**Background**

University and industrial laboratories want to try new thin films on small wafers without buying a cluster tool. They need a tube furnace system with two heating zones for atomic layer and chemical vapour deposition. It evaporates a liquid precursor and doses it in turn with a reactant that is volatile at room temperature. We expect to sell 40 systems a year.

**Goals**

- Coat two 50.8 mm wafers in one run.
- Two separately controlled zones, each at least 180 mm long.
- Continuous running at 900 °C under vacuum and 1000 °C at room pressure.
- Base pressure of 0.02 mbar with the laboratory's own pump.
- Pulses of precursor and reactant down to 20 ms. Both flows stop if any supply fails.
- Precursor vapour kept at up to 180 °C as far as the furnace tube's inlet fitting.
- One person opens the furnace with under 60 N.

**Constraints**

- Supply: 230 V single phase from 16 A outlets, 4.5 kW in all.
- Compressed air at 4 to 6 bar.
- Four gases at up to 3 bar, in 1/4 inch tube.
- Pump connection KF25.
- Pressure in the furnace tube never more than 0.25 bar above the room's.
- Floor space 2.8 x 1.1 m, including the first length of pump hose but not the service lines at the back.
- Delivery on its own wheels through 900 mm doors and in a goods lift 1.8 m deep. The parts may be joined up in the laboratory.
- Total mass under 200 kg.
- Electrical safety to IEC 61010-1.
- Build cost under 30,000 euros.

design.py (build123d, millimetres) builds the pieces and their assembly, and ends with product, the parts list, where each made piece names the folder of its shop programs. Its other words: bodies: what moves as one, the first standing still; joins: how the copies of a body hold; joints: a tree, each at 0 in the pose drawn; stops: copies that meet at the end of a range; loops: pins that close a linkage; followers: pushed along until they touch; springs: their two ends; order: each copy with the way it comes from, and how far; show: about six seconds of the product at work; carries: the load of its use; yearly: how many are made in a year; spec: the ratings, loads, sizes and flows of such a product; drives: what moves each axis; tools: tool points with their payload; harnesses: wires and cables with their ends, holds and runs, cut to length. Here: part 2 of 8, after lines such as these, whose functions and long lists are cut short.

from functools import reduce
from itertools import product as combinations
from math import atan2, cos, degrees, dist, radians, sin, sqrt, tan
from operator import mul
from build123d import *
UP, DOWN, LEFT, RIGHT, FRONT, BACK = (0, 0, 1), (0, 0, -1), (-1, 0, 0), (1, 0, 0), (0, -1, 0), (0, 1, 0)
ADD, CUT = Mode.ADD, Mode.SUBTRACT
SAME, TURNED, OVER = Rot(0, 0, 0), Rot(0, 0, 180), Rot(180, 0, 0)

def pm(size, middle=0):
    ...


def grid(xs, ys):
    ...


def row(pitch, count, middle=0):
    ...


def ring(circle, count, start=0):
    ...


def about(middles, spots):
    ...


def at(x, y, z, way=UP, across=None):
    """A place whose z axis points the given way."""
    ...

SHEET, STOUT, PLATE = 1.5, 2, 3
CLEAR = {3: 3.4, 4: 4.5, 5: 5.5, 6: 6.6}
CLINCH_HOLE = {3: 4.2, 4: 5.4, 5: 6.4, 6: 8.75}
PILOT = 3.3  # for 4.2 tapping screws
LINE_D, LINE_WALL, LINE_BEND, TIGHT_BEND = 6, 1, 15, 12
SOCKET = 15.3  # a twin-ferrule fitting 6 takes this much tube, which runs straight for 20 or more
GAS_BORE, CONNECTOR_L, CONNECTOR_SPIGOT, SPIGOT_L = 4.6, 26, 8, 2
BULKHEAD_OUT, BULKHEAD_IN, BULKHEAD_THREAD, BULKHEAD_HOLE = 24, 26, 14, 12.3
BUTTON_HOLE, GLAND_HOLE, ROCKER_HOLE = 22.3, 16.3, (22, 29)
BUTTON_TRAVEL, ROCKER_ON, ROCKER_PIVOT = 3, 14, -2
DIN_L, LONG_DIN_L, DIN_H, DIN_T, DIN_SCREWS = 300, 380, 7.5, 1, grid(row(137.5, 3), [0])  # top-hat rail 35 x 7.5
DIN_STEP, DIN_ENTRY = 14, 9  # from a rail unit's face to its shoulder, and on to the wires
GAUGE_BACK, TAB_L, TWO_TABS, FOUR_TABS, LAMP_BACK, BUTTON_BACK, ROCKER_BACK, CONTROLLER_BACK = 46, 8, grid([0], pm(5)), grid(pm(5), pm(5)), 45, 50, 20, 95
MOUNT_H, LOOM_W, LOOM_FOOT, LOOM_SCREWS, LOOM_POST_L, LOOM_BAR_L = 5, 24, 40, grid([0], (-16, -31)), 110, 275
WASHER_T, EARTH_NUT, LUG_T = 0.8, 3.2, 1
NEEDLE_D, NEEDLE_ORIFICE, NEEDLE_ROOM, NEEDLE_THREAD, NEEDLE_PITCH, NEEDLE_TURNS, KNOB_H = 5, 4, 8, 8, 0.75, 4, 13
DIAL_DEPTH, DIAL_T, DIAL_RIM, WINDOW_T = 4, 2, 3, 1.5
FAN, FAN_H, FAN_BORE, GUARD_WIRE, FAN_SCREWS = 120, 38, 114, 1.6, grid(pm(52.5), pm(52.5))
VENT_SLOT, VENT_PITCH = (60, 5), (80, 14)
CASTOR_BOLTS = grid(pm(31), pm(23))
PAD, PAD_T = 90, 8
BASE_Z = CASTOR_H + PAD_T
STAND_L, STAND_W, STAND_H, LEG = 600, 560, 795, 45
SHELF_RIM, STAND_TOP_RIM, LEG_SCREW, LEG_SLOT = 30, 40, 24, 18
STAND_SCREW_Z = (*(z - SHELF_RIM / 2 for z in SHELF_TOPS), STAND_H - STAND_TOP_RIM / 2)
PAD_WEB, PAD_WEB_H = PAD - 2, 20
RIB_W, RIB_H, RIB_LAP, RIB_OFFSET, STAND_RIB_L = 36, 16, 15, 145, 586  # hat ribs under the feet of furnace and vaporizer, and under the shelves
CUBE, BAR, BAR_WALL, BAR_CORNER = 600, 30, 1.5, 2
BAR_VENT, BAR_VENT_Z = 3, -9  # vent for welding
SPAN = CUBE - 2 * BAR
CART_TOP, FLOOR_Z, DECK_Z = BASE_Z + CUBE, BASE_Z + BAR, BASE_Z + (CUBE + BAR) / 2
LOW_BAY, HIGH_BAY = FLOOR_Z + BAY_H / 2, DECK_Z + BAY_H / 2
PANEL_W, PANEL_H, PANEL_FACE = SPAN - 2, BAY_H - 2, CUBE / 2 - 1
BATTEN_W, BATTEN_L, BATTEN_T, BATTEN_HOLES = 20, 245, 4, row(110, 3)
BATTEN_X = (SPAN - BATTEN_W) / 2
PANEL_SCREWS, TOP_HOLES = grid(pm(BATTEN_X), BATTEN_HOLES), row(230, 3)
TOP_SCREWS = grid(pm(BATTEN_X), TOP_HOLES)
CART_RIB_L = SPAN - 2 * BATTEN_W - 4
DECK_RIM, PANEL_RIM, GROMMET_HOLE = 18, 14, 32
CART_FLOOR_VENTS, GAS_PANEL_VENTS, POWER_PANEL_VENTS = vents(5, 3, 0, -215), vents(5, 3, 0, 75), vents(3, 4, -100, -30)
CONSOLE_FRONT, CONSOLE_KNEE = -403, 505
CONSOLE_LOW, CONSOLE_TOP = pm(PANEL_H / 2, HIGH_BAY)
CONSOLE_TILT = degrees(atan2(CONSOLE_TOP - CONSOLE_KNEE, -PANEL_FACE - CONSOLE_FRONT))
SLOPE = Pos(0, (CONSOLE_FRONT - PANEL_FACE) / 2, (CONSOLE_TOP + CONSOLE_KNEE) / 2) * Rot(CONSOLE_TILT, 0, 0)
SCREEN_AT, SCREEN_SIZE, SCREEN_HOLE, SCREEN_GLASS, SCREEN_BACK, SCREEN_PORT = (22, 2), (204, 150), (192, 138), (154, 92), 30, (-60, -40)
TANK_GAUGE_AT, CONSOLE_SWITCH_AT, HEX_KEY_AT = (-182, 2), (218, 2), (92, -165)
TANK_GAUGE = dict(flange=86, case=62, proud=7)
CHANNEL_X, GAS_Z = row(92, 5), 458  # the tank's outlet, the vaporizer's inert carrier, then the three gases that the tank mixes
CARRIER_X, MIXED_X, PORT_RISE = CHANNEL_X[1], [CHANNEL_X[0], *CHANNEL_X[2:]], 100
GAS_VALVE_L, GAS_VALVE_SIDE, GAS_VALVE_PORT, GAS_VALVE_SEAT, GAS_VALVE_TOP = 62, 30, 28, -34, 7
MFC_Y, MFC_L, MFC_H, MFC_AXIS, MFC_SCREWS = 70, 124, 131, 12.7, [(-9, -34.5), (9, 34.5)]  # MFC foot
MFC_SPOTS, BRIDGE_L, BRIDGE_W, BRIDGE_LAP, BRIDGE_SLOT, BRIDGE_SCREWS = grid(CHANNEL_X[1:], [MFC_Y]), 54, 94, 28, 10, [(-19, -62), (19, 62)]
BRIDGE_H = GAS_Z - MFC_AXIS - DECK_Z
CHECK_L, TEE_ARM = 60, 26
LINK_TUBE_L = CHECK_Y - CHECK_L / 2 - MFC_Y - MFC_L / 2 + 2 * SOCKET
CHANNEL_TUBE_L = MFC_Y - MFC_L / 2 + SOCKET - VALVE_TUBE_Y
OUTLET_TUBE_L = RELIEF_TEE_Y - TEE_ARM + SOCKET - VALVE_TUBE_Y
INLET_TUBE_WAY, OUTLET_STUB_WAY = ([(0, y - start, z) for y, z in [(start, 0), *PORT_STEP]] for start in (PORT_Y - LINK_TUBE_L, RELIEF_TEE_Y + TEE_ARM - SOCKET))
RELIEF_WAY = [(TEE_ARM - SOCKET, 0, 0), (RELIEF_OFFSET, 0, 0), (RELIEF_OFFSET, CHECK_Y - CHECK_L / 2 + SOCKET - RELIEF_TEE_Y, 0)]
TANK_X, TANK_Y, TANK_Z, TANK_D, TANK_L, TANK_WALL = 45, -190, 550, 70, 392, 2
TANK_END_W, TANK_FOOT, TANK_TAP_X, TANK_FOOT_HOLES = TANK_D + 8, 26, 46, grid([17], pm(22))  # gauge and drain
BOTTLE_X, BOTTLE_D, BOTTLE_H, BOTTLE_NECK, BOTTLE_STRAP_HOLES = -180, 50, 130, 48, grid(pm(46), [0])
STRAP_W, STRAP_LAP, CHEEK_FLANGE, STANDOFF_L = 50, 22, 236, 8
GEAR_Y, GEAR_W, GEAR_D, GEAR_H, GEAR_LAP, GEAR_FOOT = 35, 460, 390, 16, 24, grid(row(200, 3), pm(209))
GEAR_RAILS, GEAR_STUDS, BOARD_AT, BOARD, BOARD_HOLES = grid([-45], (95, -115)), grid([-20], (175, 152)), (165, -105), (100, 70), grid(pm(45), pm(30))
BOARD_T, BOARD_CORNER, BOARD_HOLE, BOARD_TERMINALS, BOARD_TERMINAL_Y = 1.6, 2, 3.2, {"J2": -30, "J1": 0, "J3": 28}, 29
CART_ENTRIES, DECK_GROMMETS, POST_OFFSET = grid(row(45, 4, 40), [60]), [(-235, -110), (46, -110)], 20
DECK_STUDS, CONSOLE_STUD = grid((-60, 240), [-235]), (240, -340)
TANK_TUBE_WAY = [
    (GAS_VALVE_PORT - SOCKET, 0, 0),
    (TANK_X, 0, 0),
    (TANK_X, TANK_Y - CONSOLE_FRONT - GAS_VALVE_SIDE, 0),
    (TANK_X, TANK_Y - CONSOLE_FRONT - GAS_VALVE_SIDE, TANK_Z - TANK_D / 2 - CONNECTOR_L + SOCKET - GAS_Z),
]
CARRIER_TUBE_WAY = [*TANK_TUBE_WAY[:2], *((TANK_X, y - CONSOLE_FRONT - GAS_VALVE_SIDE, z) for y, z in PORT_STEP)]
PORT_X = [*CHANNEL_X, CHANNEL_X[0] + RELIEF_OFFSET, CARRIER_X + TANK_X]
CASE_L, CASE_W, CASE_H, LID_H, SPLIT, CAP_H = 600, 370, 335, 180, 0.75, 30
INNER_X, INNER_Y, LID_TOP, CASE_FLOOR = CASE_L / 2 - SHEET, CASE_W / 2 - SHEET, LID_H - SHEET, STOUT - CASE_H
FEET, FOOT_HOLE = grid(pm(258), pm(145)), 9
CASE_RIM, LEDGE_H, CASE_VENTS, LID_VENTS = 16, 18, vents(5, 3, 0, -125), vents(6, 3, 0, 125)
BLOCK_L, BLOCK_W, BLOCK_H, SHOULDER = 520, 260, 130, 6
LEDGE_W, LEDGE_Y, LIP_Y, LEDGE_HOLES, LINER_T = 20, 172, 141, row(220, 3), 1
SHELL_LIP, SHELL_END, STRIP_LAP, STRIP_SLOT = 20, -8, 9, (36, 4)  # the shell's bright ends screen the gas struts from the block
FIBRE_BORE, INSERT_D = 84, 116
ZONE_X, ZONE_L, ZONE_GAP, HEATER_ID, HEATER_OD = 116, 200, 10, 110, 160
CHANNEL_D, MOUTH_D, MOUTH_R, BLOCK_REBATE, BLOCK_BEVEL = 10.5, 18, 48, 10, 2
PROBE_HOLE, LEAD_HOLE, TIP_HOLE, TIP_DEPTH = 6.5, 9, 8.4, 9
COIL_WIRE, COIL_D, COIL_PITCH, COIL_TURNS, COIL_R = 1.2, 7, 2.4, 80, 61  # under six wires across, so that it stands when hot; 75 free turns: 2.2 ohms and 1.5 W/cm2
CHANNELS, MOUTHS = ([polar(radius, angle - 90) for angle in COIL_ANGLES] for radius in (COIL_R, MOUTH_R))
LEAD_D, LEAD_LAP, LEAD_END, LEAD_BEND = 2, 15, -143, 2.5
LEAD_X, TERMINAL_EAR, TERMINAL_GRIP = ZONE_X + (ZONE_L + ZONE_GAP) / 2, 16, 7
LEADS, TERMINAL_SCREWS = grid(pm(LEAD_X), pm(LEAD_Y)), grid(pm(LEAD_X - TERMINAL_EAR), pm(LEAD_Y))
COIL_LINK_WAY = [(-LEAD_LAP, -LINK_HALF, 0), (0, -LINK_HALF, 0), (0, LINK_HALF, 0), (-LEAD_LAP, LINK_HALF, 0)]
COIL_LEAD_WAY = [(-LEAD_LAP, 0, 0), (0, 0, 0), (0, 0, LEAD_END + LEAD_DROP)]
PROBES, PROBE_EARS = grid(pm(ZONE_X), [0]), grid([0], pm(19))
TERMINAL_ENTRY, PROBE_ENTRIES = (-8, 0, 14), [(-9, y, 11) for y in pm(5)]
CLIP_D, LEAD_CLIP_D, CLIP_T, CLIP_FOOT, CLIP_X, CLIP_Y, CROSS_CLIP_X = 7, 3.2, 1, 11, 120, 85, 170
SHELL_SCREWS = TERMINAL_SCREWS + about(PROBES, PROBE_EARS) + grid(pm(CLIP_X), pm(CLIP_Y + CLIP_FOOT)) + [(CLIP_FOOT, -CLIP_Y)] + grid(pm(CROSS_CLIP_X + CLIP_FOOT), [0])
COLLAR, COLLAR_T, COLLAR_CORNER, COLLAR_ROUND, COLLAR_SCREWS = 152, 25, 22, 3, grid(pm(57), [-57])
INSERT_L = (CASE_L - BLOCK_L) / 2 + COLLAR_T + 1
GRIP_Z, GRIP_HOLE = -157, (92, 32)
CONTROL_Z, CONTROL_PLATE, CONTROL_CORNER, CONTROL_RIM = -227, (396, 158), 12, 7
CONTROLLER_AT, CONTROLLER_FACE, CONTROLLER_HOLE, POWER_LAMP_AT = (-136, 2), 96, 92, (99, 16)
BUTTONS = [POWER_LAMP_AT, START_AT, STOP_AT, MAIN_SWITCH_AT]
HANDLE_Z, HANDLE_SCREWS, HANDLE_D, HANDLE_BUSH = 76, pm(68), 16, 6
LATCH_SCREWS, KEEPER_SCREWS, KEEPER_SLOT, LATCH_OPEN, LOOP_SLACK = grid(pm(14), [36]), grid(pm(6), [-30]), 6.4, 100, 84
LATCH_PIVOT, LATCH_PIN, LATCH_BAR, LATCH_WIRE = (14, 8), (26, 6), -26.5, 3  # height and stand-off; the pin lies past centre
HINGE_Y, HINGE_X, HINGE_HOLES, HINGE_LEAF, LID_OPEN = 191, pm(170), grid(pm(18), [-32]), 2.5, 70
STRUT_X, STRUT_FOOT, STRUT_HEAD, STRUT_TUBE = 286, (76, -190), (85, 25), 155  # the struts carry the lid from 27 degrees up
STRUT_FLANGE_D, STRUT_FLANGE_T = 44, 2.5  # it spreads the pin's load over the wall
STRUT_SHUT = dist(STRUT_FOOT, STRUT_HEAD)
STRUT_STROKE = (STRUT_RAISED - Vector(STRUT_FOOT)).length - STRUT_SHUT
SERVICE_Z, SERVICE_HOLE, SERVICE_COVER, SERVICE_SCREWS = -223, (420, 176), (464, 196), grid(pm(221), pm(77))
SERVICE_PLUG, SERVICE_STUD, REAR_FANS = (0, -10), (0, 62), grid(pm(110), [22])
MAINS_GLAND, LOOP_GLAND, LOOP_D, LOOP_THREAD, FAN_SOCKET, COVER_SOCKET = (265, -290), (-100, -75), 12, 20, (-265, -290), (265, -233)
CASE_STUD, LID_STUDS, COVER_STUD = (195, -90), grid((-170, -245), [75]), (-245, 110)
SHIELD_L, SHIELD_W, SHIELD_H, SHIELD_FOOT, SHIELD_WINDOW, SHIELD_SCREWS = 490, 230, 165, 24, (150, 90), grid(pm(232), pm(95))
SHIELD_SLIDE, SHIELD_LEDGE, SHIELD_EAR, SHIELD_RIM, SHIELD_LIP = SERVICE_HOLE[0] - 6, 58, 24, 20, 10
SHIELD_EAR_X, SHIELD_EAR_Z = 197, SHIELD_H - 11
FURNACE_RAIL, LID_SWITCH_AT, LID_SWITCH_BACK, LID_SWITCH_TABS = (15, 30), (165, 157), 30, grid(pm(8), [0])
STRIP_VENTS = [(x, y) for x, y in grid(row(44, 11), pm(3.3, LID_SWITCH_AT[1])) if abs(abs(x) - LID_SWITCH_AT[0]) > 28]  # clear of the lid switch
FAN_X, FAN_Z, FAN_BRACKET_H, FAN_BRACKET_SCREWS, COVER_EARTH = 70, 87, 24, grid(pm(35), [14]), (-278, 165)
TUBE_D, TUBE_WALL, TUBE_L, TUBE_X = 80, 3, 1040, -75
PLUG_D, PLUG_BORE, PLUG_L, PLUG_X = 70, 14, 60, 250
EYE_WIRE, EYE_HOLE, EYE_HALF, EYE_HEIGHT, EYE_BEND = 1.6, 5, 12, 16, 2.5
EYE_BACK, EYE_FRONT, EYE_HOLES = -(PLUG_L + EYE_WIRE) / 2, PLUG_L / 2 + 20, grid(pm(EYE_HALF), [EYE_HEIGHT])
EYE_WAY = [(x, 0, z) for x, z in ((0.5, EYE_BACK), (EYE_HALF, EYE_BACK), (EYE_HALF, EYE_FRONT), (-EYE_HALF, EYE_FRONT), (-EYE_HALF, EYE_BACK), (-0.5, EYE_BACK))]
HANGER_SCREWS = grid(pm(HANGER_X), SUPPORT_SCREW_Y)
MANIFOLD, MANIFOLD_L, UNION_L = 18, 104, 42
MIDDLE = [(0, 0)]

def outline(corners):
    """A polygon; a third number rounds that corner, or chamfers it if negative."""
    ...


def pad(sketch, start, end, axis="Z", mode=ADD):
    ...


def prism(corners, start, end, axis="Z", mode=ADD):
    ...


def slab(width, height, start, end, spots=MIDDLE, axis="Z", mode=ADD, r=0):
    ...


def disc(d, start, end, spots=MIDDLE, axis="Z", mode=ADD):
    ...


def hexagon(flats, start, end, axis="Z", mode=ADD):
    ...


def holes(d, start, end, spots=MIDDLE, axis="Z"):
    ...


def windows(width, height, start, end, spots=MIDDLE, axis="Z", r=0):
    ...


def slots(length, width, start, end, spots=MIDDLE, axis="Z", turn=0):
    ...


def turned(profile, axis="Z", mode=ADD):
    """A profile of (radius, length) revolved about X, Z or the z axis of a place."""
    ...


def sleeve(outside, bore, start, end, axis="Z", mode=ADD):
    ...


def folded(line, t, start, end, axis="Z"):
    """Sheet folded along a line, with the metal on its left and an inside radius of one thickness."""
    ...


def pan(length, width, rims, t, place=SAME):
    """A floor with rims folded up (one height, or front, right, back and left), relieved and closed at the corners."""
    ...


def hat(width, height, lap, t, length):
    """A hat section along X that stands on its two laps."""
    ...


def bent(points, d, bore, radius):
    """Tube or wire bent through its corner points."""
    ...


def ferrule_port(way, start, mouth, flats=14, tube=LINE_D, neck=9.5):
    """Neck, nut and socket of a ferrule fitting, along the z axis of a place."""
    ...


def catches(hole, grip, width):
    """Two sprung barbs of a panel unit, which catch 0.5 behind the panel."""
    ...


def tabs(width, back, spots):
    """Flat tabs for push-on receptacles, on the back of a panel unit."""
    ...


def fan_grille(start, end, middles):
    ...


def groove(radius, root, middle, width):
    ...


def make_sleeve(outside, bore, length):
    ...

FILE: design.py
def make_rocker_frame():
    with BuildPart() as frame:
        slab(26, 33, 0, 2.5, r=1.5)
        slab(ROCKER_HOLE[0] - 0.4, ROCKER_HOLE[1] - 0.4, -ROCKER_BACK, 0)
        catches(ROCKER_HOLE[1], SHEET, 10)
        windows(19, 25, -7, 2.5)
        holes(3.1, *pm(10.3), [(0, ROCKER_PIVOT)], "X")
        tabs(6.3, ROCKER_BACK, FOUR_TABS)
    return frame.part


def make_rocker():
    with BuildPart() as rocker:
        prism([(-11, -3), (11, -3), (10.5, 7.5), (0, 4.5), (-10.5, 4)], *pm(9.3), "X")
        disc(3, *pm(10.2), [(0, ROCKER_PIVOT)], "X")
    return rocker.part


def gauge_screws(flange, case, proud):
    return ring((flange + case) / 2 + 2, 3, 90)


def make_gauge_case(flange, case, proud):
    radius, floor = case / 2, proud - DIAL_DEPTH - DIAL_T
    with BuildPart() as gauge:
        turned([
            (0, -24), (radius - 1, -24), (radius - 1, 0), (flange / 2, 0), (flange / 2, SHEET), (radius, SHEET),
            (radius, proud, 1.5), (radius - DIAL_RIM, proud), (radius - DIAL_RIM, floor), (0, floor),
        ])
        holes(CLEAR[3], 0, SHEET, gauge_screws(flange, case, proud))
        ferrule_port(OVER, 24, GAUGE_BACK)
    return gauge.part


def make_gauge_dial(flange, case, proud):
    face = proud - DIAL_DEPTH
    with BuildPart() as dial:
        disc(case - 2 * DIAL_RIM, face - DIAL_T, face)
        with BuildSketch(Plane.XY.offset(face)):
            with PolarLocations(case / 2 - 7, 11, -45, 297):
                Rectangle(4, 0.8)
        extrude(amount=-0.3, mode=CUT)
        holes(2, face - DIAL_T, face)
    return dial.part


def make_gauge_pointer(flange, case, proud):
    face = proud - DIAL_DEPTH
    with BuildPart() as pointer:
        prism([(-7, -1.4), (case / 2 - 9, -0.4), (case / 2 - 9, 0.4), (-7, 1.4)], face + 0.6, face + 1.2, Rot(0, 0, 115))
        disc(5, face, face + 1.4)
        disc(2, face - DIAL_T, face)
    return pointer.part


def make_gauge_window(flange, case, proud):
    with BuildPart() as window:
        disc(case - 2 * DIAL_RIM, proud - WINDOW_T, proud)
    return window.part


def make_din_rail(length):
    with BuildPart() as rail:
        half = [(13.5, 0), (13.5, DIN_H - DIN_T), (17.5, DIN_H - DIN_T), (17.5, DIN_H), (12.5, DIN_H), (12.5, DIN_T)]
        prism(half + [(-y, z) for y, z in half[::-1]], *pm(length / 2), "X")
        holes(CLEAR[4], 0, DIN_T, DIN_SCREWS)
    return rail.part


def make_din_unit(width, height, depth, poles, fins=0):
    """A unit that clips on the rail, with a row of screw terminals along each shoulder."""
    shoulder, columns = depth - DIN_STEP, row(width / poles, poles)
    with BuildPart() as unit:
        slab(width, height, -4, shoulder)
        slab(width, height - 30, shoulder, depth)
        prism([(-18, -4), (-16.8, -2), (-16.8, -1), (-17.6, -1), (-17.6, 0), (17.6, 0), (17.6, -1), (16.8, -1), (16.8, -2), (18, -4)], *pm(width / 2), "X", CUT)
        holes(3.6, shoulder - 3, shoulder, grid(columns, pm(height / 2 - 7)))
        for side in pm(1):
            windows(3.6, 5, side * (height / 2 - 9), side * height / 2, grid(columns, [shoulder - DIN_ENTRY]), "Y")
        if fins:
            windows(width / 3, 5, 4, depth - 34, grid(pm(width / 3), row(9, fins)))
    return unit.part


def make_tie_mount():
    with BuildPart() as mount:
        slab(19, 19, 0, 2, r=2)
        slab(9, 9, 2, MOUNT_H, r=1)
        windows(5, 9, 2, MOUNT_H - 1.2)
    return mount.part


def make_wire_clip(bore):
    middle = bore / 2 + CLIP_T
    with BuildPart() as clip:
        disc(2 * middle, *pm(5), [(0, middle)], "X")
        slab(10, CLIP_FOOT + 5, 0, 2 * CLIP_T, [(0, (CLIP_FOOT + 5) / 2)])
        holes(bore, *pm(5), [(0, middle)], "X")
        holes(CLEAR[4], 0, 2 * CLIP_T, [(0, CLIP_FOOT)])
    return clip.part


def make_toothed_washer():
    with BuildPart() as washer:
        sleeve(8, 4.3, 0, WASHER_T)
        holes(1.4, 0, WASHER_T, ring(7.6, 9))
    return washer.part


def make_loom_post(length=LOOM_POST_L):
    with BuildPart() as post:
        folded([(-LOOM_FOOT, 0), (0, 0), (0, length)], PLATE, *pm(LOOM_W / 2), "X")
        holes(4, 0, PLATE, LOOM_SCREWS)
    return post.part


def make_loom_bar():
    return make_loom_post(LOOM_BAR_L)


def make_tube_connector():
    with BuildPart() as fitting:
        disc(CONNECTOR_SPIGOT, -SPIGOT_L, 0)
        hexagon(12, 0, 7)
        ferrule_port(SAME, 7, CONNECTOR_L)
        holes(GAS_BORE, -SPIGOT_L, CONNECTOR_L)
    return fitting.part


def make_bulkhead_union(outer_tube):
    with BuildPart() as fitting:
        hexagon(16, 0, 5)
        disc(12, -BULKHEAD_THREAD, 0)
        ferrule_port(SAME, 5, BULKHEAD_OUT, tube=outer_tube)
        ferrule_port(OVER, BULKHEAD_THREAD, BULKHEAD_IN, 10)
        holes(GAS_BORE, -BULKHEAD_IN, BULKHEAD_OUT)
    return fitting.part


def make_check_valve():
    mouth = CHECK_L / 2
    with BuildPart() as valve:
        hexagon(17, *pm(mouth - 16))
        for way in (SAME, OVER):
            ferrule_port(way, mouth - 16, mouth)
        holes(GAS_BORE, *pm(mouth))
    return valve.part


def make_tube_union():
    mouth = UNION_L / 2
    half = [(GAS_BORE / 2, mouth - SOCKET), (LINE_D / 2, mouth - SOCKET), (LINE_D / 2, mouth), (7, mouth, 1), (7, 8, 1), (5, 8)]
    with BuildPart() as union:
        turned(half + [(r, -z, *edge) for r, z, *edge in half[::-1]])
    return union.part


def needle_seat(seat, below, top, spots=MIDDLE):
    """The orifice of a needle valve, the room over its seat, and the spindle's bore."""
    holes(NEEDLE_ORIFICE, below, seat, spots)
    holes(NEEDLE_ROOM, seat, seat + NEEDLE_ROOM, spots)
    holes(NEEDLE_D, seat, top, spots)


def make_needle_knob(d, foot, tip):
    """The knob of a needle valve on its spindle, which runs down to the tip."""
    radius = NEEDLE_D / 2
    with BuildPart() as knob:
        turned([(0, tip), (radius, tip + radius), (radius, foot), (d / 2, foot), (d / 2, foot + KNOB_H, 2), (0, foot + KNOB_H)])
        holes(2.4, foot, foot + KNOB_H, ring(d + 1, 10))
    return knob.part


# ---------------------------------------------------------------- Stand


def make_castor_pad():
    with BuildPart() as plate:
        slab(PAD, PAD, 0, PAD_T, r=3)
        holes(6, 0, PAD_T, CASTOR_BOLTS)
    return plate.part


def make_pad_web():
    """It ties a castor pad's inner edges to the shelf's rims."""
    with BuildPart() as web:
        folded([(PAD_WEB, STOUT + SHEET), (PAD_WEB, PAD_WEB), (STOUT + SHEET, PAD_WEB)], STOUT, 0, PAD_WEB_H)
    return web.part


def make_stand_leg():
    low, middle, top = (z - BASE_Z for z in STAND_SCREW_Z)
    with BuildPart() as leg:
        folded([(0, LEG), (0, 0), (LEG, 0)], STOUT, 0, STAND_H - BASE_Z - 2 * SHEET)
        for axis in "XY":
            holes(CLEAR[6], 0, STOUT, grid([LEG_SCREW], (low, top)), axis)
            slots(LEG_SLOT, CLEAR[6], 0, STOUT, [(LEG_SCREW, middle)], axis)
    return leg.part


def leg_holes(d, z):
    holes(d, *pm(STAND_W), grid(pm(STAND_L / 2 - LEG_SCREW), [z]), "Y")
    holes(d, *pm(STAND_L), grid(pm(STAND_W / 2 - LEG_SCREW), [z]), "X")


def make_stand_shelf():
    with BuildPart() as shelf:
        pan(STAND_L - 2 * STOUT, STAND_W - 2 * STOUT, SHELF_RIM, SHEET, OVER)
        leg_holes(CLINCH_HOLE[6], -SHELF_RIM / 2)
    return shelf.part


def make_stand_top():
    with BuildPart() as top:
        pan(STAND_L + 2 * SHEET, STAND_W + 2 * SHEET, STAND_TOP_RIM, SHEET, OVER)
        leg_holes(CLEAR[6], -STAND_TOP_RIM / 2)
    return top.part


def make_stand_rib(length=STAND_RIB_L):
    with BuildPart() as rib:
        hat(RIB_W, RIB_H, RIB_LAP, SHEET, length)
    return rib.part


# ---------------------------------------------------------------- Gas cart


def square_tube(length):
    slab(BAR, BAR, *pm(length / 2), axis="X", r=BAR_CORNER)
    windows(BAR - 2 * BAR_WALL, BAR - 2 * BAR_WALL, *pm(length / 2), axis="X", r=BAR_CORNER - BAR_WALL)
    holes(BAR_VENT, 0, BAR, [(0, BAR_VENT_Z)], "Y")


def make_frame_rail():
    with BuildPart() as rail:
        square_tube(CUBE)
        prism([(-CUBE / 2 - 1, -BAR / 2 - 1), (CUBE / 2 + 1, -BAR / 2 - 1), (SPAN / 2 - 1, BAR / 2 + 1), (1 - SPAN / 2, BAR / 2 + 1)], *pm(BAR), mode=Mode.INTERSECT)
    return rail.part


def make_frame_bar():
    with BuildPart() as bar:
        square_tube(SPAN)
    return bar.part


def make_panel_batten(length=BATTEN_L, places=BATTEN_HOLES, hole=4):
    with BuildPart() as batten:
        slab(BATTEN_W, length, -BATTEN_T, 0)
        holes(hole, -BATTEN_T, 0, grid([0], places))
    return batten.part


def make_console_batten():
    return make_panel_batten(hole=CLEAR[4])


def make_top_batten():
    return make_panel_batten(SPAN - 20, TOP_HOLES)


def make_cart_floor():
    with BuildPart() as floor:
        pan(SPAN, SPAN, DECK_RIM, SHEET, OVER)
        holes(PILOT, -SHEET, 0, about([(0, GEAR_Y)], GEAR_FOOT))
        slots(*VENT_SLOT, -SHEET, 0, CART_FLOOR_VENTS)
    return floor.part


def make_gas_deck():
    with BuildPart() as deck:
        pan(SPAN, SPAN, DECK_RIM, SHEET, OVER)
        holes(PILOT, -SHEET, 0, about(MFC_SPOTS, BRIDGE_SCREWS))
        holes(CLEAR[4], -SHEET, 0, [(TANK_X + side * (TANK_L / 2 + x), TANK_Y + y) for side in pm(1) for x, y in TANK_FOOT_HOLES])
        holes(GROMMET_HOLE, -SHEET, 0, DECK_GROMMETS)
        holes(4, -SHEET, 0, DECK_STUDS)
        holes(CLEAR[4], -SHEET, 0, about(DECK_GROMMETS, about([(0, -POST_OFFSET)], LOOM_SCREWS)))
    return deck.part


def make_grommet():
    """Its tapered lip is pushed through the sheet."""
    radius = GROMMET_HOLE / 2
    with BuildPart() as grommet:
        turned([(radius + step, *rest) for step, *rest in ((-4, -4.5), (-0.5, -4.5), (1, -SHEET), (0, -SHEET), (0, 0), (3, 0), (3, 3, 1.5), (-4, 3))])
    return grommet.part


def panel_sheet(height, screws):
    """A flush panel: its two free edges are folded in, the others lie on battens."""
    folded([(height / 2, -PANEL_RIM), (height / 2, 0), (-height / 2, 0), (-height / 2, -PANEL_RIM)], SHEET, *pm(BATTEN_X - 13), "X")
    slab(PANEL_W, height - 10, -SHEET, 0)
    slab(BATTEN_W, height, -SHEET, 0, grid(pm((PANEL_W - BATTEN_W) / 2), [0]))
    holes(CLEAR[4], -SHEET, 0, screws)


def make_cart_panel():
    with BuildPart() as panel:
        panel_sheet(PANEL_H, PANEL_SCREWS)
    return panel.part


def make_cart_top():
    with BuildPart() as top:
        panel_sheet(PANEL_W, TOP_SCREWS)
    return top.part


def make_cart_rib():
    return make_stand_rib(CART_RIB_L)


def make_gas_panel():
    with BuildPart() as panel:
        panel_sheet(PANEL_H, PANEL_SCREWS)
        holes(BULKHEAD_HOLE, -SHEET, 0, [(-x, GAS_Z + PORT_RISE - HIGH_BAY) for x in PORT_X])
        slots(*VENT_SLOT, -SHEET, 0, GAS_PANEL_VENTS)
    return panel.part


def make_power_panel():
    with BuildPart() as panel:
        panel_sheet(PANEL_H, PANEL_SCREWS)
        holes(GLAND_HOLE, -SHEET, 0, CART_ENTRIES)
        holes(CLINCH_HOLE[4], -SHEET, 0, about([(-BOTTLE_X, 0)], BOTTLE_STRAP_HOLES))
        slots(*VENT_SLOT, -SHEET, 0, POWER_PANEL_VENTS)
    return panel.part


def make_console():
    back = SHEET - PANEL_FACE
    with BuildPart() as console:
        folded([(-PANEL_FACE, CONSOLE_TOP), (CONSOLE_FRONT, CONSOLE_KNEE), (CONSOLE_FRONT, CONSOLE_LOW), (back, CONSOLE_LOW)], SHEET, *pm(PANEL_W / 2), "X")
        windows(*SCREEN_HOLE, -SHEET, 0, [SCREEN_AT], SLOPE)
        windows(*ROCKER_HOLE, -SHEET, 0, [CONSOLE_SWITCH_AT], SLOPE)
        holes(TANK_GAUGE["case"] - 1, -SHEET, 0, [TANK_GAUGE_AT], SLOPE)
        holes(CLINCH_HOLE[3], -SHEET, 0, about([TANK_GAUGE_AT], gauge_screws(**TANK_GAUGE)), SLOPE)
        holes(BULKHEAD_HOLE, CONSOLE_FRONT, CONSOLE_FRONT + SHEET, grid(CHANNEL_X, [GAS_Z]), "Y")
        holes(4, CONSOLE_LOW, CONSOLE_LOW + SHEET, [CONSOLE_STUD])
    return console.part


def make_left_cheek():
    drop, slope = SHEET / cos(radians(CONSOLE_TILT)), tan(radians(CONSOLE_TILT))
    front, back, low = CONSOLE_FRONT + SHEET, -PANEL_FACE - SHEET, CONSOLE_LOW + SHEET
    with BuildPart() as cheek:
        prism([(back, CONSOLE_TOP - drop - SHEET * slope), (front, CONSOLE_KNEE - drop + SHEET * slope, SHEET), (front, low, SHEET), (back, low)], 0, SHEET, "X")
        folded([(BATTEN_W - 1, SHEET - PANEL_FACE), (0, SHEET - PANEL_FACE), (0, back - 0.5)], SHEET, *pm(CHEEK_FLANGE / 2, HIGH_BAY))
        holes(PILOT, -PANEL_FACE, SHEET - PANEL_FACE, [(PANEL_W / 2 - BATTEN_X, HIGH_BAY + z) for z in BATTEN_HOLES], "Y")
    return cheek.part


def make_right_cheek():
    with BuildPart() as cheek:
        add(make_left_cheek())
        mirror(about=Plane.YZ, mode=Mode.REPLACE)
    return cheek.part


def make_touch_screen():
    with BuildPart() as screen:
        slab(*SCREEN_SIZE, 0, 7, r=5)
        chamfer(screen.edges().group_by(Axis.Z)[-1], 3)
        slab(SCREEN_HOLE[0] - 0.4, SCREEN_HOLE[1] - 0.4, -SCREEN_BACK, 0)
        windows(21, 8, -SCREEN_BACK, 8 - SCREEN_BACK, [SCREEN_PORT])
        catches(SCREEN_HOLE[1], SHEET, 120)
        windows(*SCREEN_GLASS, 4.5, 7, [(0, 3)])
    return screen.part


def make_screen_glass():
    with BuildPart() as glass:
        slab(*SCREEN_GLASS, 4.5, 6, [(0, 3)])
    return glass.part


def make_gas_valve():
    side = at(0, 0, -GAS_VALVE_SIDE, RIGHT)
    with BuildPart() as valve:
        slab(20, 20, -44, -SHEET, r=2)
        disc(12, -SHEET, GAS_VALVE_TOP)
        ferrule_port(OVER, 44, GAS_VALVE_L)
        ferrule_port(side, 10, GAS_VALVE_PORT)
        needle_seat(GAS_VALVE_SEAT, -GAS_VALVE_L, GAS_VALVE_TOP)
        holes(GAS_BORE, 0, GAS_VALVE_PORT, axis=side)
    return valve.part


def make_flow_controller():
    with BuildPart() as unit:
        slab(25.4, 76, 0, 2 * MFC_AXIS)
        slab(28, 80, 2 * MFC_AXIS, MFC_H - 6, r=2)
        slab(12.5, 31, MFC_H - 6, MFC_H, r=2)
        for way in (FRONT, BACK):
            ferrule_port(at(0, 0, MFC_AXIS, way), 38, MFC_L / 2)
        holes(GAS_BORE, *pm(MFC_L / 2), [(0, MFC_AXIS)], "Y")
        holes(4, 0, 8, MFC_SCREWS)
    return unit.part


def make_controller_bridge():
    """One to each flow controller, which comes out on it."""
    with BuildPart() as bridge:
        hat(BRIDGE_W, BRIDGE_H, BRIDGE_LAP, SHEET, BRIDGE_L)
        holes(CLEAR[4], 0, BRIDGE_H, MFC_SCREWS)
        slots(BRIDGE_SLOT, CLEAR[4], 0, SHEET, BRIDGE_SCREWS, turn=90)
    return bridge.part


def make_line_tube(length):
    with BuildPart() as tube:
        sleeve(LINE_D, LINE_D - 2 * LINE_WALL, 0, length)
    return tube.part


def make_channel_tube():
    return make_line_tube(CHANNEL_TUBE_L)


def make_link_tube():
    return make_line_tube(LINK_TUBE_L)


def make_outlet_tube():
    return make_line_tube(OUTLET_TUBE_L)


def make_bent_line(way, radius=LINE_BEND):
    with BuildPart() as tube:
        bent(way, LINE_D, LINE_D - 2 * LINE_WALL, radius)
    return tube.part


def make_outlet_stub():
    return make_bent_line(OUTLET_STUB_WAY)


def make_inlet_tube():
    return make_bent_line(INLET_TUBE_WAY)


def make_carrier_tube():
    return make_bent_line(CARRIER_TUBE_WAY, TIGHT_BEND)


def make_relief_tube():
    return make_bent_line(RELIEF_WAY)


def make_relief_valve():
    """One keeps the quartz tube under 0.2 bar, one the pot when it is shut in. Each blows off through a vent at the back, to the exhaust."""
    with BuildPart() as valve:
        add(make_check_valve())
        disc(22, *pm(8))  # the housing of its poppet, which is shut
    return valve.part


def make_tank_tube():
    return make_bent_line(TANK_TUBE_WAY, TIGHT_BEND)


def make_tank_shell():
    with BuildPart() as shell:
        sleeve(TANK_D, TANK_D - 2 * TANK_WALL, *pm(TANK_L / 2), "X")
        holes(CONNECTOR_SPIGOT, -TANK_D, 0, grid(MIXED_X, [0]))
        holes(CONNECTOR_SPIGOT, *pm(TANK_D), [(TANK_TAP_X, 0)])
    return shell.part


def make_tank_end():
    foot = DECK_Z - TANK_Z
    with BuildPart() as end:
        folded([(0, 0), (0, foot), (TANK_FOOT, foot)], PLATE, *pm(TANK_END_W / 2), "Y")
        disc(TANK_END_W, 0, PLATE, axis="X")
        holes(4, foot, foot + PLATE, TANK_FOOT_HOLES)
    return end.part


def make_drain_plug():
    with BuildPart() as plug:
        disc(LINE_D, -SOCKET, 0)
        hexagon(11, 0, 6)
    return plug.part


def make_union_tee(*ports):
    with BuildPart() as tee:
        slab(14, 14, -7, 7)
        for way in ports:
            ferrule_port(at(0, 0, 0, way), 7, TEE_ARM)
        for way in ports:
            holes(GAS_BORE - 0.2 * (way == ports[-1]), -3, TEE_ARM, axis=at(0, 0, 0, way))
    return tee.part


def make_reactant_bottle():
    top = BOTTLE_H / 2
    with BuildPart() as bottle:
        turned([(0, -top), (BOTTLE_D / 2, -top, 10), (BOTTLE_D / 2, top, 15), (8, top), (8, top + 10), (0, top + 10)])
        slab(20, 20, top + 10, top + 30, r=2)
        turned([(0, 10), (5, 10), (5, 22), (12, 22), (12, 32, 2), (0, 32)], at(0, 0, top + 20, BACK))
        ferrule_port(SAME, top + 30, top + BOTTLE_NECK)
        turned([(0, 2 - top), (BOTTLE_D / 2 - 2, 2 - top, 8), (BOTTLE_D / 2 - 2, top - 2, 13), (GAS_BORE / 2, top - 2), (GAS_BORE / 2, top + BOTTLE_NECK), (0, top + BOTTLE_NECK)], mode=CUT)
    return bottle.part


def make_bottle_strap():
    crown, foot = (BOTTLE_D / 2 * tan(radians(angle / 2)) for angle in pm(15, 90))  # the sides lean 15 degrees, tangent to the bottle
    with BuildPart() as strap:
        folded([(-foot - STRAP_LAP, 0), (-foot, 0), (-crown, BOTTLE_D), (crown, BOTTLE_D), (foot, 0), (foot + STRAP_LAP, 0)], SHEET, *pm(STRAP_W / 2), "Y")
        folded([(0, BOTTLE_D + SHEET), (-BOTTLE_H / 2 - SHEET, BOTTLE_D + SHEET), (-BOTTLE_H / 2 - SHEET, 8)], SHEET, *pm(crown - 5), "X")
        holes(CLEAR[4], 0, SHEET, BOTTLE_STRAP_HOLES)
    return strap.part


def make_gear_plate():
    with BuildPart() as plate:
        hat(GEAR_D, GEAR_H, GEAR_LAP, STOUT, GEAR_W)
        holes(CLEAR[4], 0, STOUT, GEAR_FOOT)
        holes(CLINCH_HOLE[4], 0, GEAR_H, about(GEAR_RAILS, DIN_SCREWS))
        holes(CLINCH_HOLE[3], 0, GEAR_H, about([BOARD_AT], BOARD_HOLES))
        holes(4, 0, GEAR_H, GEAR_STUDS)
    return plate.part


def make_driver_board():
    with BuildPart() as board:
        slab(*BOARD, 0, BOARD_T, r=BOARD_CORNER)
        holes(BOARD_HOLE, 0, BOARD_T, BOARD_HOLES)
    return board.part


def make_hex_key():
    with BuildPart() as key:
        with BuildLine():
            FilletPolyline((0, 28, 2), (0, 0, 2), (120, 0, 2), radius=6)
        with BuildSketch(Plane((0, 28, 2), x_dir=RIGHT, z_dir=FRONT)):
            RegularPolygon(2, 6, major_radius=False)
        sweep()
    return key.part


# ---------------------------------------------------------------- Furnace casing


def case_wall(height):
    """Front and ends of case or lid in one sheet, from the split to the given height, with the seats of the collars."""
    x, y, side = CASE_L / 2, CASE_W / 2, 1 if height > 0 else -1
    folded([(-x, y), (-x, -y), (x, -y), (x, y)], SHEET, side * SPLIT, height)
    holes(INSERT_D + 2, -x, x, axis="X")
    holes(CLINCH_HOLE[4], -x, x, [(u, -side * v) for u, v in COLLAR_SCREWS], "X")


def control_cutouts(square, start, end, z, axis):
    windows(square, square, start, end, about([(0, z)], [CONTROLLER_AT]), axis)  # 1/4 DIN
    holes(BUTTON_HOLE, start, end, about([(0, z)], BUTTONS), axis)


def make_case_wall():
    with BuildPart() as wall:
        case_wall(-CASE_H)
        windows(*GRIP_HOLE, *pm(CASE_L / 2), [(0, GRIP_Z)], "X")
        control_cutouts(CONTROLLER_HOLE + 4, -CASE_W / 2, -INNER_Y, CONTROL_Z, "Y")
        holes(CLINCH_HOLE[3], -CASE_W / 2, -INNER_Y, KEEPER_SCREWS, "Y")
    return wall.part


def make_lid_wall():
    with BuildPart() as wall:
        case_wall(LID_TOP - SHEET)
        holes(CLEAR[5], -CASE_W / 2, -INNER_Y, grid(HANDLE_SCREWS, [HANDLE_Z]), "Y")
        holes(CLINCH_HOLE[3], -CASE_W / 2, -INNER_Y, LATCH_SCREWS, "Y")
        holes(CLINCH_HOLE[4], -CASE_L / 2, -INNER_X, about([(0, FAN_Z)], FAN_BRACKET_SCREWS), "X")
    return wall.part


def make_case_back():
    with BuildPart() as back:
        slab(2 * INNER_X, CASE_H - SPLIT, 0, SHEET, [(0, -(CASE_H + SPLIT) / 2)])
        windows(*SERVICE_HOLE, 0, SHEET, [(0, SERVICE_Z)], r=5)
        holes(CLINCH_HOLE[4], 0, SHEET, about([(0, SERVICE_Z)], SERVICE_SCREWS))
        holes(CLINCH_HOLE[5], 0, SHEET, about(grid(HINGE_X, [0]), HINGE_HOLES))
        holes(GLAND_HOLE, 0, SHEET, [MAINS_GLAND, FAN_SOCKET, COVER_SOCKET])
        holes(LOOP_THREAD + 0.3, 0, SHEET, [LOOP_GLAND])
    return back.part


def make_lid_back():
    height = LID_TOP - SHEET
    with BuildPart() as back:
        slab(2 * INNER_X, height - SPLIT, 0, SHEET, [(0, (height + SPLIT) / 2)])
        holes(CLINCH_HOLE[5], 0, SHEET, [(x, -z) for x, z in about(grid(HINGE_X, [0]), HINGE_HOLES)])
        holes(LOOP_THREAD + 0.3, 0, SHEET, [(LOOP_GLAND[0], -LOOP_GLAND[1])])
        holes(4, 0, SHEET, LID_STUDS)
        slots(*VENT_SLOT, 0, SHEET, LID_VENTS)
    return back.part


def make_case_floor():
    with BuildPart() as floor:
        pan(2 * INNER_X, 2 * INNER_Y, CASE_RIM, STOUT)
        holes(FOOT_HOLE, 0, STOUT, FEET)
        holes(CLINCH_HOLE[6], 0, STOUT, HANGER_SCREWS)
        holes(CLINCH_HOLE[4], 0, STOUT, about([FURNACE_RAIL], DIN_SCREWS))
        holes(CLEAR[4], 0, STOUT, SHIELD_SCREWS)
        holes(4, 0, STOUT, [CASE_STUD])
        slots(*VENT_SLOT, 0, STOUT, CASE_VENTS)
    return floor.part


def make_ledge():
    with BuildPart() as ledge:
        folded([(0, -LEDGE_H), (0, 0), (-LEDGE_W, 0)], SHEET, *pm(BLOCK_L / 2 - 10), "X")
        holes(PILOT, -SHEET, 0, grid(LEDGE_HOLES, [LEDGE_Y - INNER_Y]))
    return ledge.part


def make_top_cover():
    with BuildPart() as cover:
        pan(CASE_L + 2 * SHEET + 0.6, CASE_W + 2 * SHEET + 0.6, CAP_H, SHEET, OVER)
        holes(CLEAR[4], -SHEET, 0, grid(LEDGE_HOLES, pm(LEDGE_Y)))
        holes(CLINCH_HOLE[4], -SHEET, 0, [COVER_EARTH])
        holes(4, -SHEET, 0, [COVER_STUD])
    return cover.part


def make_service_cover():
    with BuildPart() as cover:
        slab(*SERVICE_COVER, 0, SHEET, r=5)
        holes(CLEAR[4], 0, SHEET, SERVICE_SCREWS + about(REAR_FANS, FAN_SCREWS))
        holes(4, 0, SHEET, [SERVICE_STUD])
        holes(GLAND_HOLE, 0, SHEET, [SERVICE_PLUG])
        fan_grille(0, SHEET, REAR_FANS)
    return cover.part


def make_shield_leg():
    x, y, inner = SHIELD_L / 2, SHIELD_W / 2, SHIELD_L / 2 - SHIELD_LEDGE
    with BuildPart() as leg:
        folded([(x - SHIELD_FOOT, 0), (x, 0), (x, SHIELD_H), (inner, SHIELD_H)], LINER_T, *pm(y - 3 * LINER_T), "Y")
        folded([(y, SHIELD_H - SHIELD_RIM), (y, SHIELD_H), (-y, SHIELD_H), (-y, SHIELD_H - SHIELD_RIM)], LINER_T, inner, inner + SHIELD_EAR, "X")
        holes(PILOT, 0, LINER_T, SHIELD_SCREWS[2:])
        holes(CLINCH_HOLE[4], -y, y, [(SHIELD_EAR_X, SHIELD_EAR_Z)], "Y")
        windows(*SHIELD_WINDOW, inner, x, [(0, SHIELD_H / 2)], "X", r=15)
    return leg.part


def make_heat_shield():
    """It lies on its legs' ledges, and slides out through the hatch to lay thermocouples and terminals open."""
    y = SHIELD_W / 2
    with BuildPart() as shield:
        folded([(3 * LINER_T - y, SHIELD_H), (y, SHIELD_H), (y, SHIELD_H - SHIELD_RIM)], LINER_T, *pm(SHIELD_SLIDE / 2), "X")
        folded([(-y, SHIELD_H - SHIELD_LIP), (-y, SHIELD_H), (0, SHIELD_H)], LINER_T, *pm(SHIELD_L / 2 - SHIELD_LEDGE - 1), "X")  # this lip guides it between the ledges
        holes(CLEAR[4], y, y + LINER_T, grid(pm(SHIELD_EAR_X), [SHIELD_EAR_Z]), "Y")
    return shield.part


def make_control_plate():
    with BuildPart() as plate:
        slab(*CONTROL_PLATE, 0, PLATE, r=CONTROL_CORNER)
        control_cutouts(CONTROLLER_HOLE, 0, PLATE, 0, "Z")
    return plate.part

def make_control_bezel():
    with BuildPart() as bezel:
        slab(*CONTROL_PLATE, 0, PLATE, r=CONTROL_CORNER)
        windows(*(size - 2 * CONTROL_RIM for size in CONTROL_PLATE), 0, PLATE, r=CONTROL_CORNER - CONTROL_RIM)
    return bezel.part


def collar_outline():
    half = COLLAR / 2
    return outline([(-half, -SPLIT), (-half, -half, COLLAR_CORNER), (half, -half, COLLAR_CORNER), (half, -SPLIT)])


def make_collar():
    with BuildPart() as collar:
        pad(collar_outline(), 0, COLLAR_T)
        fillet(collar.edges().group_by(Axis.Z)[-1].sort_by(Axis.Y)[:-1], COLLAR_ROUND)
        holes(INSERT_D, 0, COLLAR_T)
        holes(CLEAR[4], 0, COLLAR_T, COLLAR_SCREWS)
    return collar.part


def make_fan_bracket():
    half = FAN / 2 + 2
    with BuildPart() as bracket:
        folded([(-20, -STOUT), (0, -STOUT), (0, FAN_BRACKET_H)], STOUT, *pm(half), "Y")
        prism([(-10, -half), (-10, half), (-FAN_X - half, half, 6), (-FAN_X - half, -half, 6)], -STOUT, 0)
        fan_grille(-STOUT, 0, [(-FAN_X, 0)])
        holes(CLEAR[4], -STOUT, 0, about([(-FAN_X, 0)], FAN_SCREWS))
        holes(CLEAR[4], -STOUT, 0, FAN_BRACKET_SCREWS, "X")
    return bracket.part


def make_levelling_foot():
    with BuildPart() as foot:
        turned([(0, 0), (33, 0), (33, 9, 3), (22, 22, 8), (0, 22)])
        holes(8, 8, 22)
    return foot.part


def make_foot_stud():
    with BuildPart() as stud:
        disc(8, 8, 85)
        hexagon(13, 22, 29)
    return stud.part


def make_side_grip():
    width, height = GRIP_HOLE
    with BuildPart() as grip:
        slab(width + 12, height + 10, 0, 2.5, r=3)
        slab(width - 0.4, height - 0.4, -18, 0)
        catches(height, SHEET, 50)
        prism([(-13, 2.5), (5, 2.5), (5, -2), (13, -2), (13, -16, 4), (-9, -16, 6)], *pm(width / 2 - 3), "X", CUT)
    return grip.part


def make_lid_handle():
    with BuildPart() as handle:
        disc(HANDLE_D, *pm(HANDLE_SCREWS[1] + 11), [(0, 24)], "X")
        fillet(handle.edges().filter_by(GeomType.CIRCLE), 2)
        disc(HANDLE_D - 4, 0, 24, grid(HANDLE_SCREWS, [0]))
        holes(5, 0, 12, grid(HANDLE_SCREWS, [0]))
    return handle.part


def make_handle_bush():  # it keeps the lid's heat from the handle
    return make_sleeve(HANDLE_D - 4, CLEAR[5], HANDLE_BUSH)


def make_latch_base():
    low, high = pm(6, LATCH_PIVOT[0])
    with BuildPart() as base:
        slab(36, 40, 0, SHEET, [(0, 28)], r=3)
        for side in pm(1):
            prism([(low, 0), (high, 0), (high, 13, 5), (low, 13, 5)], side * 9.2, side * 10.7, "X")
        disc(4, *pm(10), [LATCH_PIVOT], "X")
        holes(CLEAR[3], 0, SHEET, LATCH_SCREWS)
    return base.part


def make_latch_lever():
    with BuildPart() as lever:
        prism([(LATCH_PIVOT[0], 4), (22, 3), (30, SHEET), (40, SHEET), (42, 9), (52, 9), (52, 11), (34, 14, 20), (LATCH_PIVOT[0], 12)], *pm(9), "X")
        disc(9, *pm(9), [LATCH_PIVOT], "X")
        holes(4.1, *pm(9), [LATCH_PIVOT], "X")
        holes(LATCH_WIRE + 0.1, *pm(9), [LATCH_PIN], "X")
    return lever.part


def make_latch_loop():
    pin, stand = LATCH_PIN
    with BuildPart() as loop:
        bent([(x, y, stand) for x, y in ((-1, pin), (-15, pin), (-15, LATCH_BAR), (15, LATCH_BAR), (15, pin), (1, pin))], LATCH_WIRE, 0, 5.5)
    return loop.part


def make_latch_keeper():
    seat = LATCH_BAR + LATCH_WIRE / 2
    with BuildPart() as keeper:
        slab(22, 24, 0, SHEET, [(0, -23)], r=3)
        prism([(-14, 0), (-19, 13, 3), (seat - 2, 13), (seat - 2, 11.5), (seat, 10), (seat, 0)], *pm(7), "X")
        slots(KEEPER_SLOT, CLEAR[3], 0, SHEET, KEEPER_SCREWS, turn=90)  # to set the latch's pull
    return keeper.part


def make_hinge_leaf(fixed):
    """One leaf of a butt hinge about x; the fixed one has the outer knuckles and the pin."""
    side, wall = -1 if fixed else 1, CASE_W / 2 - HINGE_Y
    with BuildPart() as leaf:
        slab(60, 39, wall, wall + HINGE_LEAF, [(0, side * 22.5)], "Y", r=2)
        holes(12.4, *pm(30), axis="X")
        for start, end in ((-30, -15), (15, 30)) if fixed else (pm(14.9),):
            disc(11.6, start, end, axis="X")
            slab(HINGE_LEAF, 6, start, end, [(wall + HINGE_LEAF / 2, side * 4)], "X")
        disc(6 if fixed else 6.1, *pm(15), axis="X", mode=ADD if fixed else CUT)
        holes(CLEAR[5], wall, 0, [(x, -side * z) for x, z in HINGE_HOLES], "Y")
    return leaf.part


def make_strut_pin():
    eye = INNER_X - STRUT_X
    with BuildPart() as pin:
        turned([
            (0, 0), (STRUT_FLANGE_D / 2, 0), (STRUT_FLANGE_D / 2, STRUT_FLANGE_T), (6, STRUT_FLANGE_T), (6, eye - 3.1),
            (3.98, eye - 3.1), *groove(3.98, 3, eye + 3.5, 0.75), (3.98, eye + 5), (3.5, eye + 5.5), (0, eye + 5.5),
        ])
    return pin.part


def strut_eye():
    disc(15, *pm(3), axis="X")
    holes(8.05, *pm(3), axis="X")


def make_strut_tube():
    with BuildPart() as tube:
        turned([(0, 6), (2.9, 6), (2.9, 12), (9, 12, 2), (9, STRUT_TUBE, 2), (3.05, STRUT_TUBE), (3.05, STRUT_TUBE - 8), (7.55, STRUT_TUBE - 8), (7.55, 16), (0, 16)])
        strut_eye()
    return tube.part


def make_strut_rod():
    piston = STRUT_TUBE - 8 - STRUT_STROKE - STRUT_SHUT
    with BuildPart() as rod:
        turned([(0, piston - 8), (7.5, piston - 8), (7.5, piston), (2.98, piston), (2.98, -6), (0, -6)])
        strut_eye()
    return rod.part


def make_lid_switch():
    with BuildPart() as switch:
        slab(30, 12.6, -LID_SWITCH_BACK, -LINER_T)
        tabs(4.8, LID_SWITCH_BACK, LID_SWITCH_TABS)
        disc(12, -LINER_T, 5)
        holes(6.1, -10, 5)
    return switch.part


def make_lid_switch_plunger():
    with BuildPart() as plunger:
        turned([(0, -8), (3, -8), (3, 2 * (SHOULDER - LINER_T), 1), (0, 2 * (SHOULDER - LINER_T))])
    return plunger.part


# ---------------------------------------------------------------- Furnace chamber: one half, drawn as the lower one


def make_chamber_shell():
    x, y = BLOCK_L / 2, BLOCK_W / 2
    with BuildPart() as shell:
        folded([(y + SHELL_LIP, -SHOULDER), (y, -SHOULDER), (y, -BLOCK_H), (-y, -BLOCK_H), (-y, -SHOULDER), (-y - SHELL_LIP, -SHOULDER)], LINER_T, *pm(x - LINER_T), "X")
        folded([(x, SHELL_END), (x, -BLOCK_H), (-x, -BLOCK_H), (-x, SHELL_END)], LINER_T, *pm(y - SHELL_LIP), "Y")
        holes(INSERT_D + 2, *pm(x + LINER_T), axis="X")
        holes(PILOT, -SHOULDER - LINER_T, 0, grid(LEDGE_HOLES, pm(LIP_Y)))
        holes(PILOT, -BLOCK_H - LINER_T, -BLOCK_H, SHELL_SCREWS)
        holes(TIP_HOLE, -BLOCK_H - LINER_T, -BLOCK_H, LEADS + PROBES)
    return shell.part


def make_chamber_block():
    x, y = BLOCK_L / 2, BLOCK_W / 2
    with BuildPart() as block:
        slab(BLOCK_L, BLOCK_W, -BLOCK_H, 0)
        chamfer(block.edges().group_by(Axis.Z)[0], BLOCK_BEVEL)
        windows(BLOCK_L, 2 * BLOCK_REBATE, -SHOULDER, 0, grid([0], pm(y)))
        holes(FIBRE_BORE, -x, x, axis="X")
        for zone in pm(ZONE_X):
            start, end = pm(ZONE_L / 2 + ZONE_GAP, zone)
            turned([(0, start), (HEATER_OD / 2, start, ZONE_GAP), (HEATER_OD / 2, end, ZONE_GAP), (0, end)], "X", CUT)
        holes(LEAD_HOLE, -BLOCK_H, 0, LEADS)
        holes(PROBE_HOLE, -BLOCK_H, 0, PROBES)
        holes(TIP_HOLE, -BLOCK_H, TIP_DEPTH - BLOCK_H, SHELL_SCREWS)
    return block.part


def make_heater_shell():
    with BuildPart() as shell:
        sleeve(HEATER_OD, HEATER_ID, *pm(ZONE_L / 2), "X")
        split(bisect_by=Plane.XY, keep=Keep.BOTTOM)
        holes(CHANNEL_D, *pm(ZONE_L / 2), CHANNELS, "X")
        holes(MOUTH_D, *pm(ZONE_L / 2), MOUTHS, "X")  # they open the channels toward the tube, and leave lips that keep the coils in
        holes(PROBE_HOLE, -HEATER_OD / 2, 0)
    return shell.part


def make_heating_coil():
    with BuildPart() as coil:
        with BuildLine():
            turn = Helix(COIL_PITCH, COIL_PITCH * COIL_TURNS, COIL_D / 2)
        with BuildSketch(Plane(turn @ 0, z_dir=turn % 0)):
            Circle(COIL_WIRE / 2)
        sweep(is_frenet=True)
    return coil.part


def make_coil_link():
    with BuildPart() as link:
        bent(COIL_LINK_WAY, LEAD_D, 0, LEAD_BEND)
    return link.part


def make_coil_lead():
    with BuildPart() as lead:
        bent(COIL_LEAD_WAY, LEAD_D, 0, LEAD_BEND)
    return lead.part


def make_lead_terminal():
    with BuildPart() as terminal:
        slab(16, 18, 0, 18, r=2)
        slab(22, 14, 0, 3, [(-11, 0)], r=2)
        disc(8, -70, 0)
        holes(LEAD_D, -70, 18)
        holes(CLEAR[4], 0, 3, [(-TERMINAL_EAR, 0)])
        holes(4, 0, 9, [(0, TERMINAL_GRIP)], "Y")
        holes(3.6, TERMINAL_ENTRY[0], 2, [TERMINAL_ENTRY[1:]], "X")
        holes(4.5, TERMINAL_ENTRY[2], 18, [(-4, 0)])  # over the wire's clamp screw
    return terminal.part


def make_thermocouple():
    with BuildPart() as probe:
        slab(18, 50, 0, STOUT, r=6)
        slab(18, 24, STOUT, 18, r=3)
        turned([(0, -84), (3, -84, 2.5), (3, 0), (0, 0)])
        holes(4, 14, 18, [(-4, y) for _, y, _ in PROBE_ENTRIES])
        holes(3, -9, 0, [entry[1:] for entry in PROBE_ENTRIES], "X")
        holes(CLEAR[4], 0, STOUT, PROBE_EARS)
    return probe.part


def make_air_gap_strip():
    near, far = BLOCK_W / 2 - STRIP_LAP, INNER_Y - 2
    with BuildPart() as strip:
        slab(BLOCK_L, far - near, 0, LINER_T, [(0, (near + far) / 2)], r=2)
        slots(*STRIP_SLOT, 0, LINER_T, STRIP_VENTS)
        holes(CLEAR[4], 0, LINER_T, grid(LEDGE_HOLES, (LIP_Y, LEDGE_Y)))
        holes(BULKHEAD_HOLE, 0, LINER_T, [LID_SWITCH_AT])
    return strip.part


def make_collar_insert():
    with BuildPart() as insert:
        sleeve(INSERT_D, FIBRE_BORE, 0, INSERT_L)
        split(bisect_by=Plane.XZ, keep=Keep.TOP)
    return insert.part


# ---------------------------------------------------------------- Tube, flanges and their supports


def make_quartz_tube():
    with BuildPart() as tube:
        sleeve(TUBE_D, TUBE_D - 2 * TUBE_WALL, *pm(TUBE_L / 2))
    return tube.part


def make_tube_plug():
    with BuildPart() as plug:
        sleeve(PLUG_D, PLUG_BORE, *pm(PLUG_L / 2))
        chamfer(plug.edges().filter_by(GeomType.CIRCLE).group_by(SortBy.RADIUS)[-1], BLOCK_BEVEL)
        holes(EYE_HOLE, *pm(PLUG_L / 2), EYE_HOLES)
    return plug.part


def make_plug_eye():
    with BuildPart() as eye:
        bent(EYE_WAY, EYE_WIRE, 0, EYE_BEND)
    return eye.part
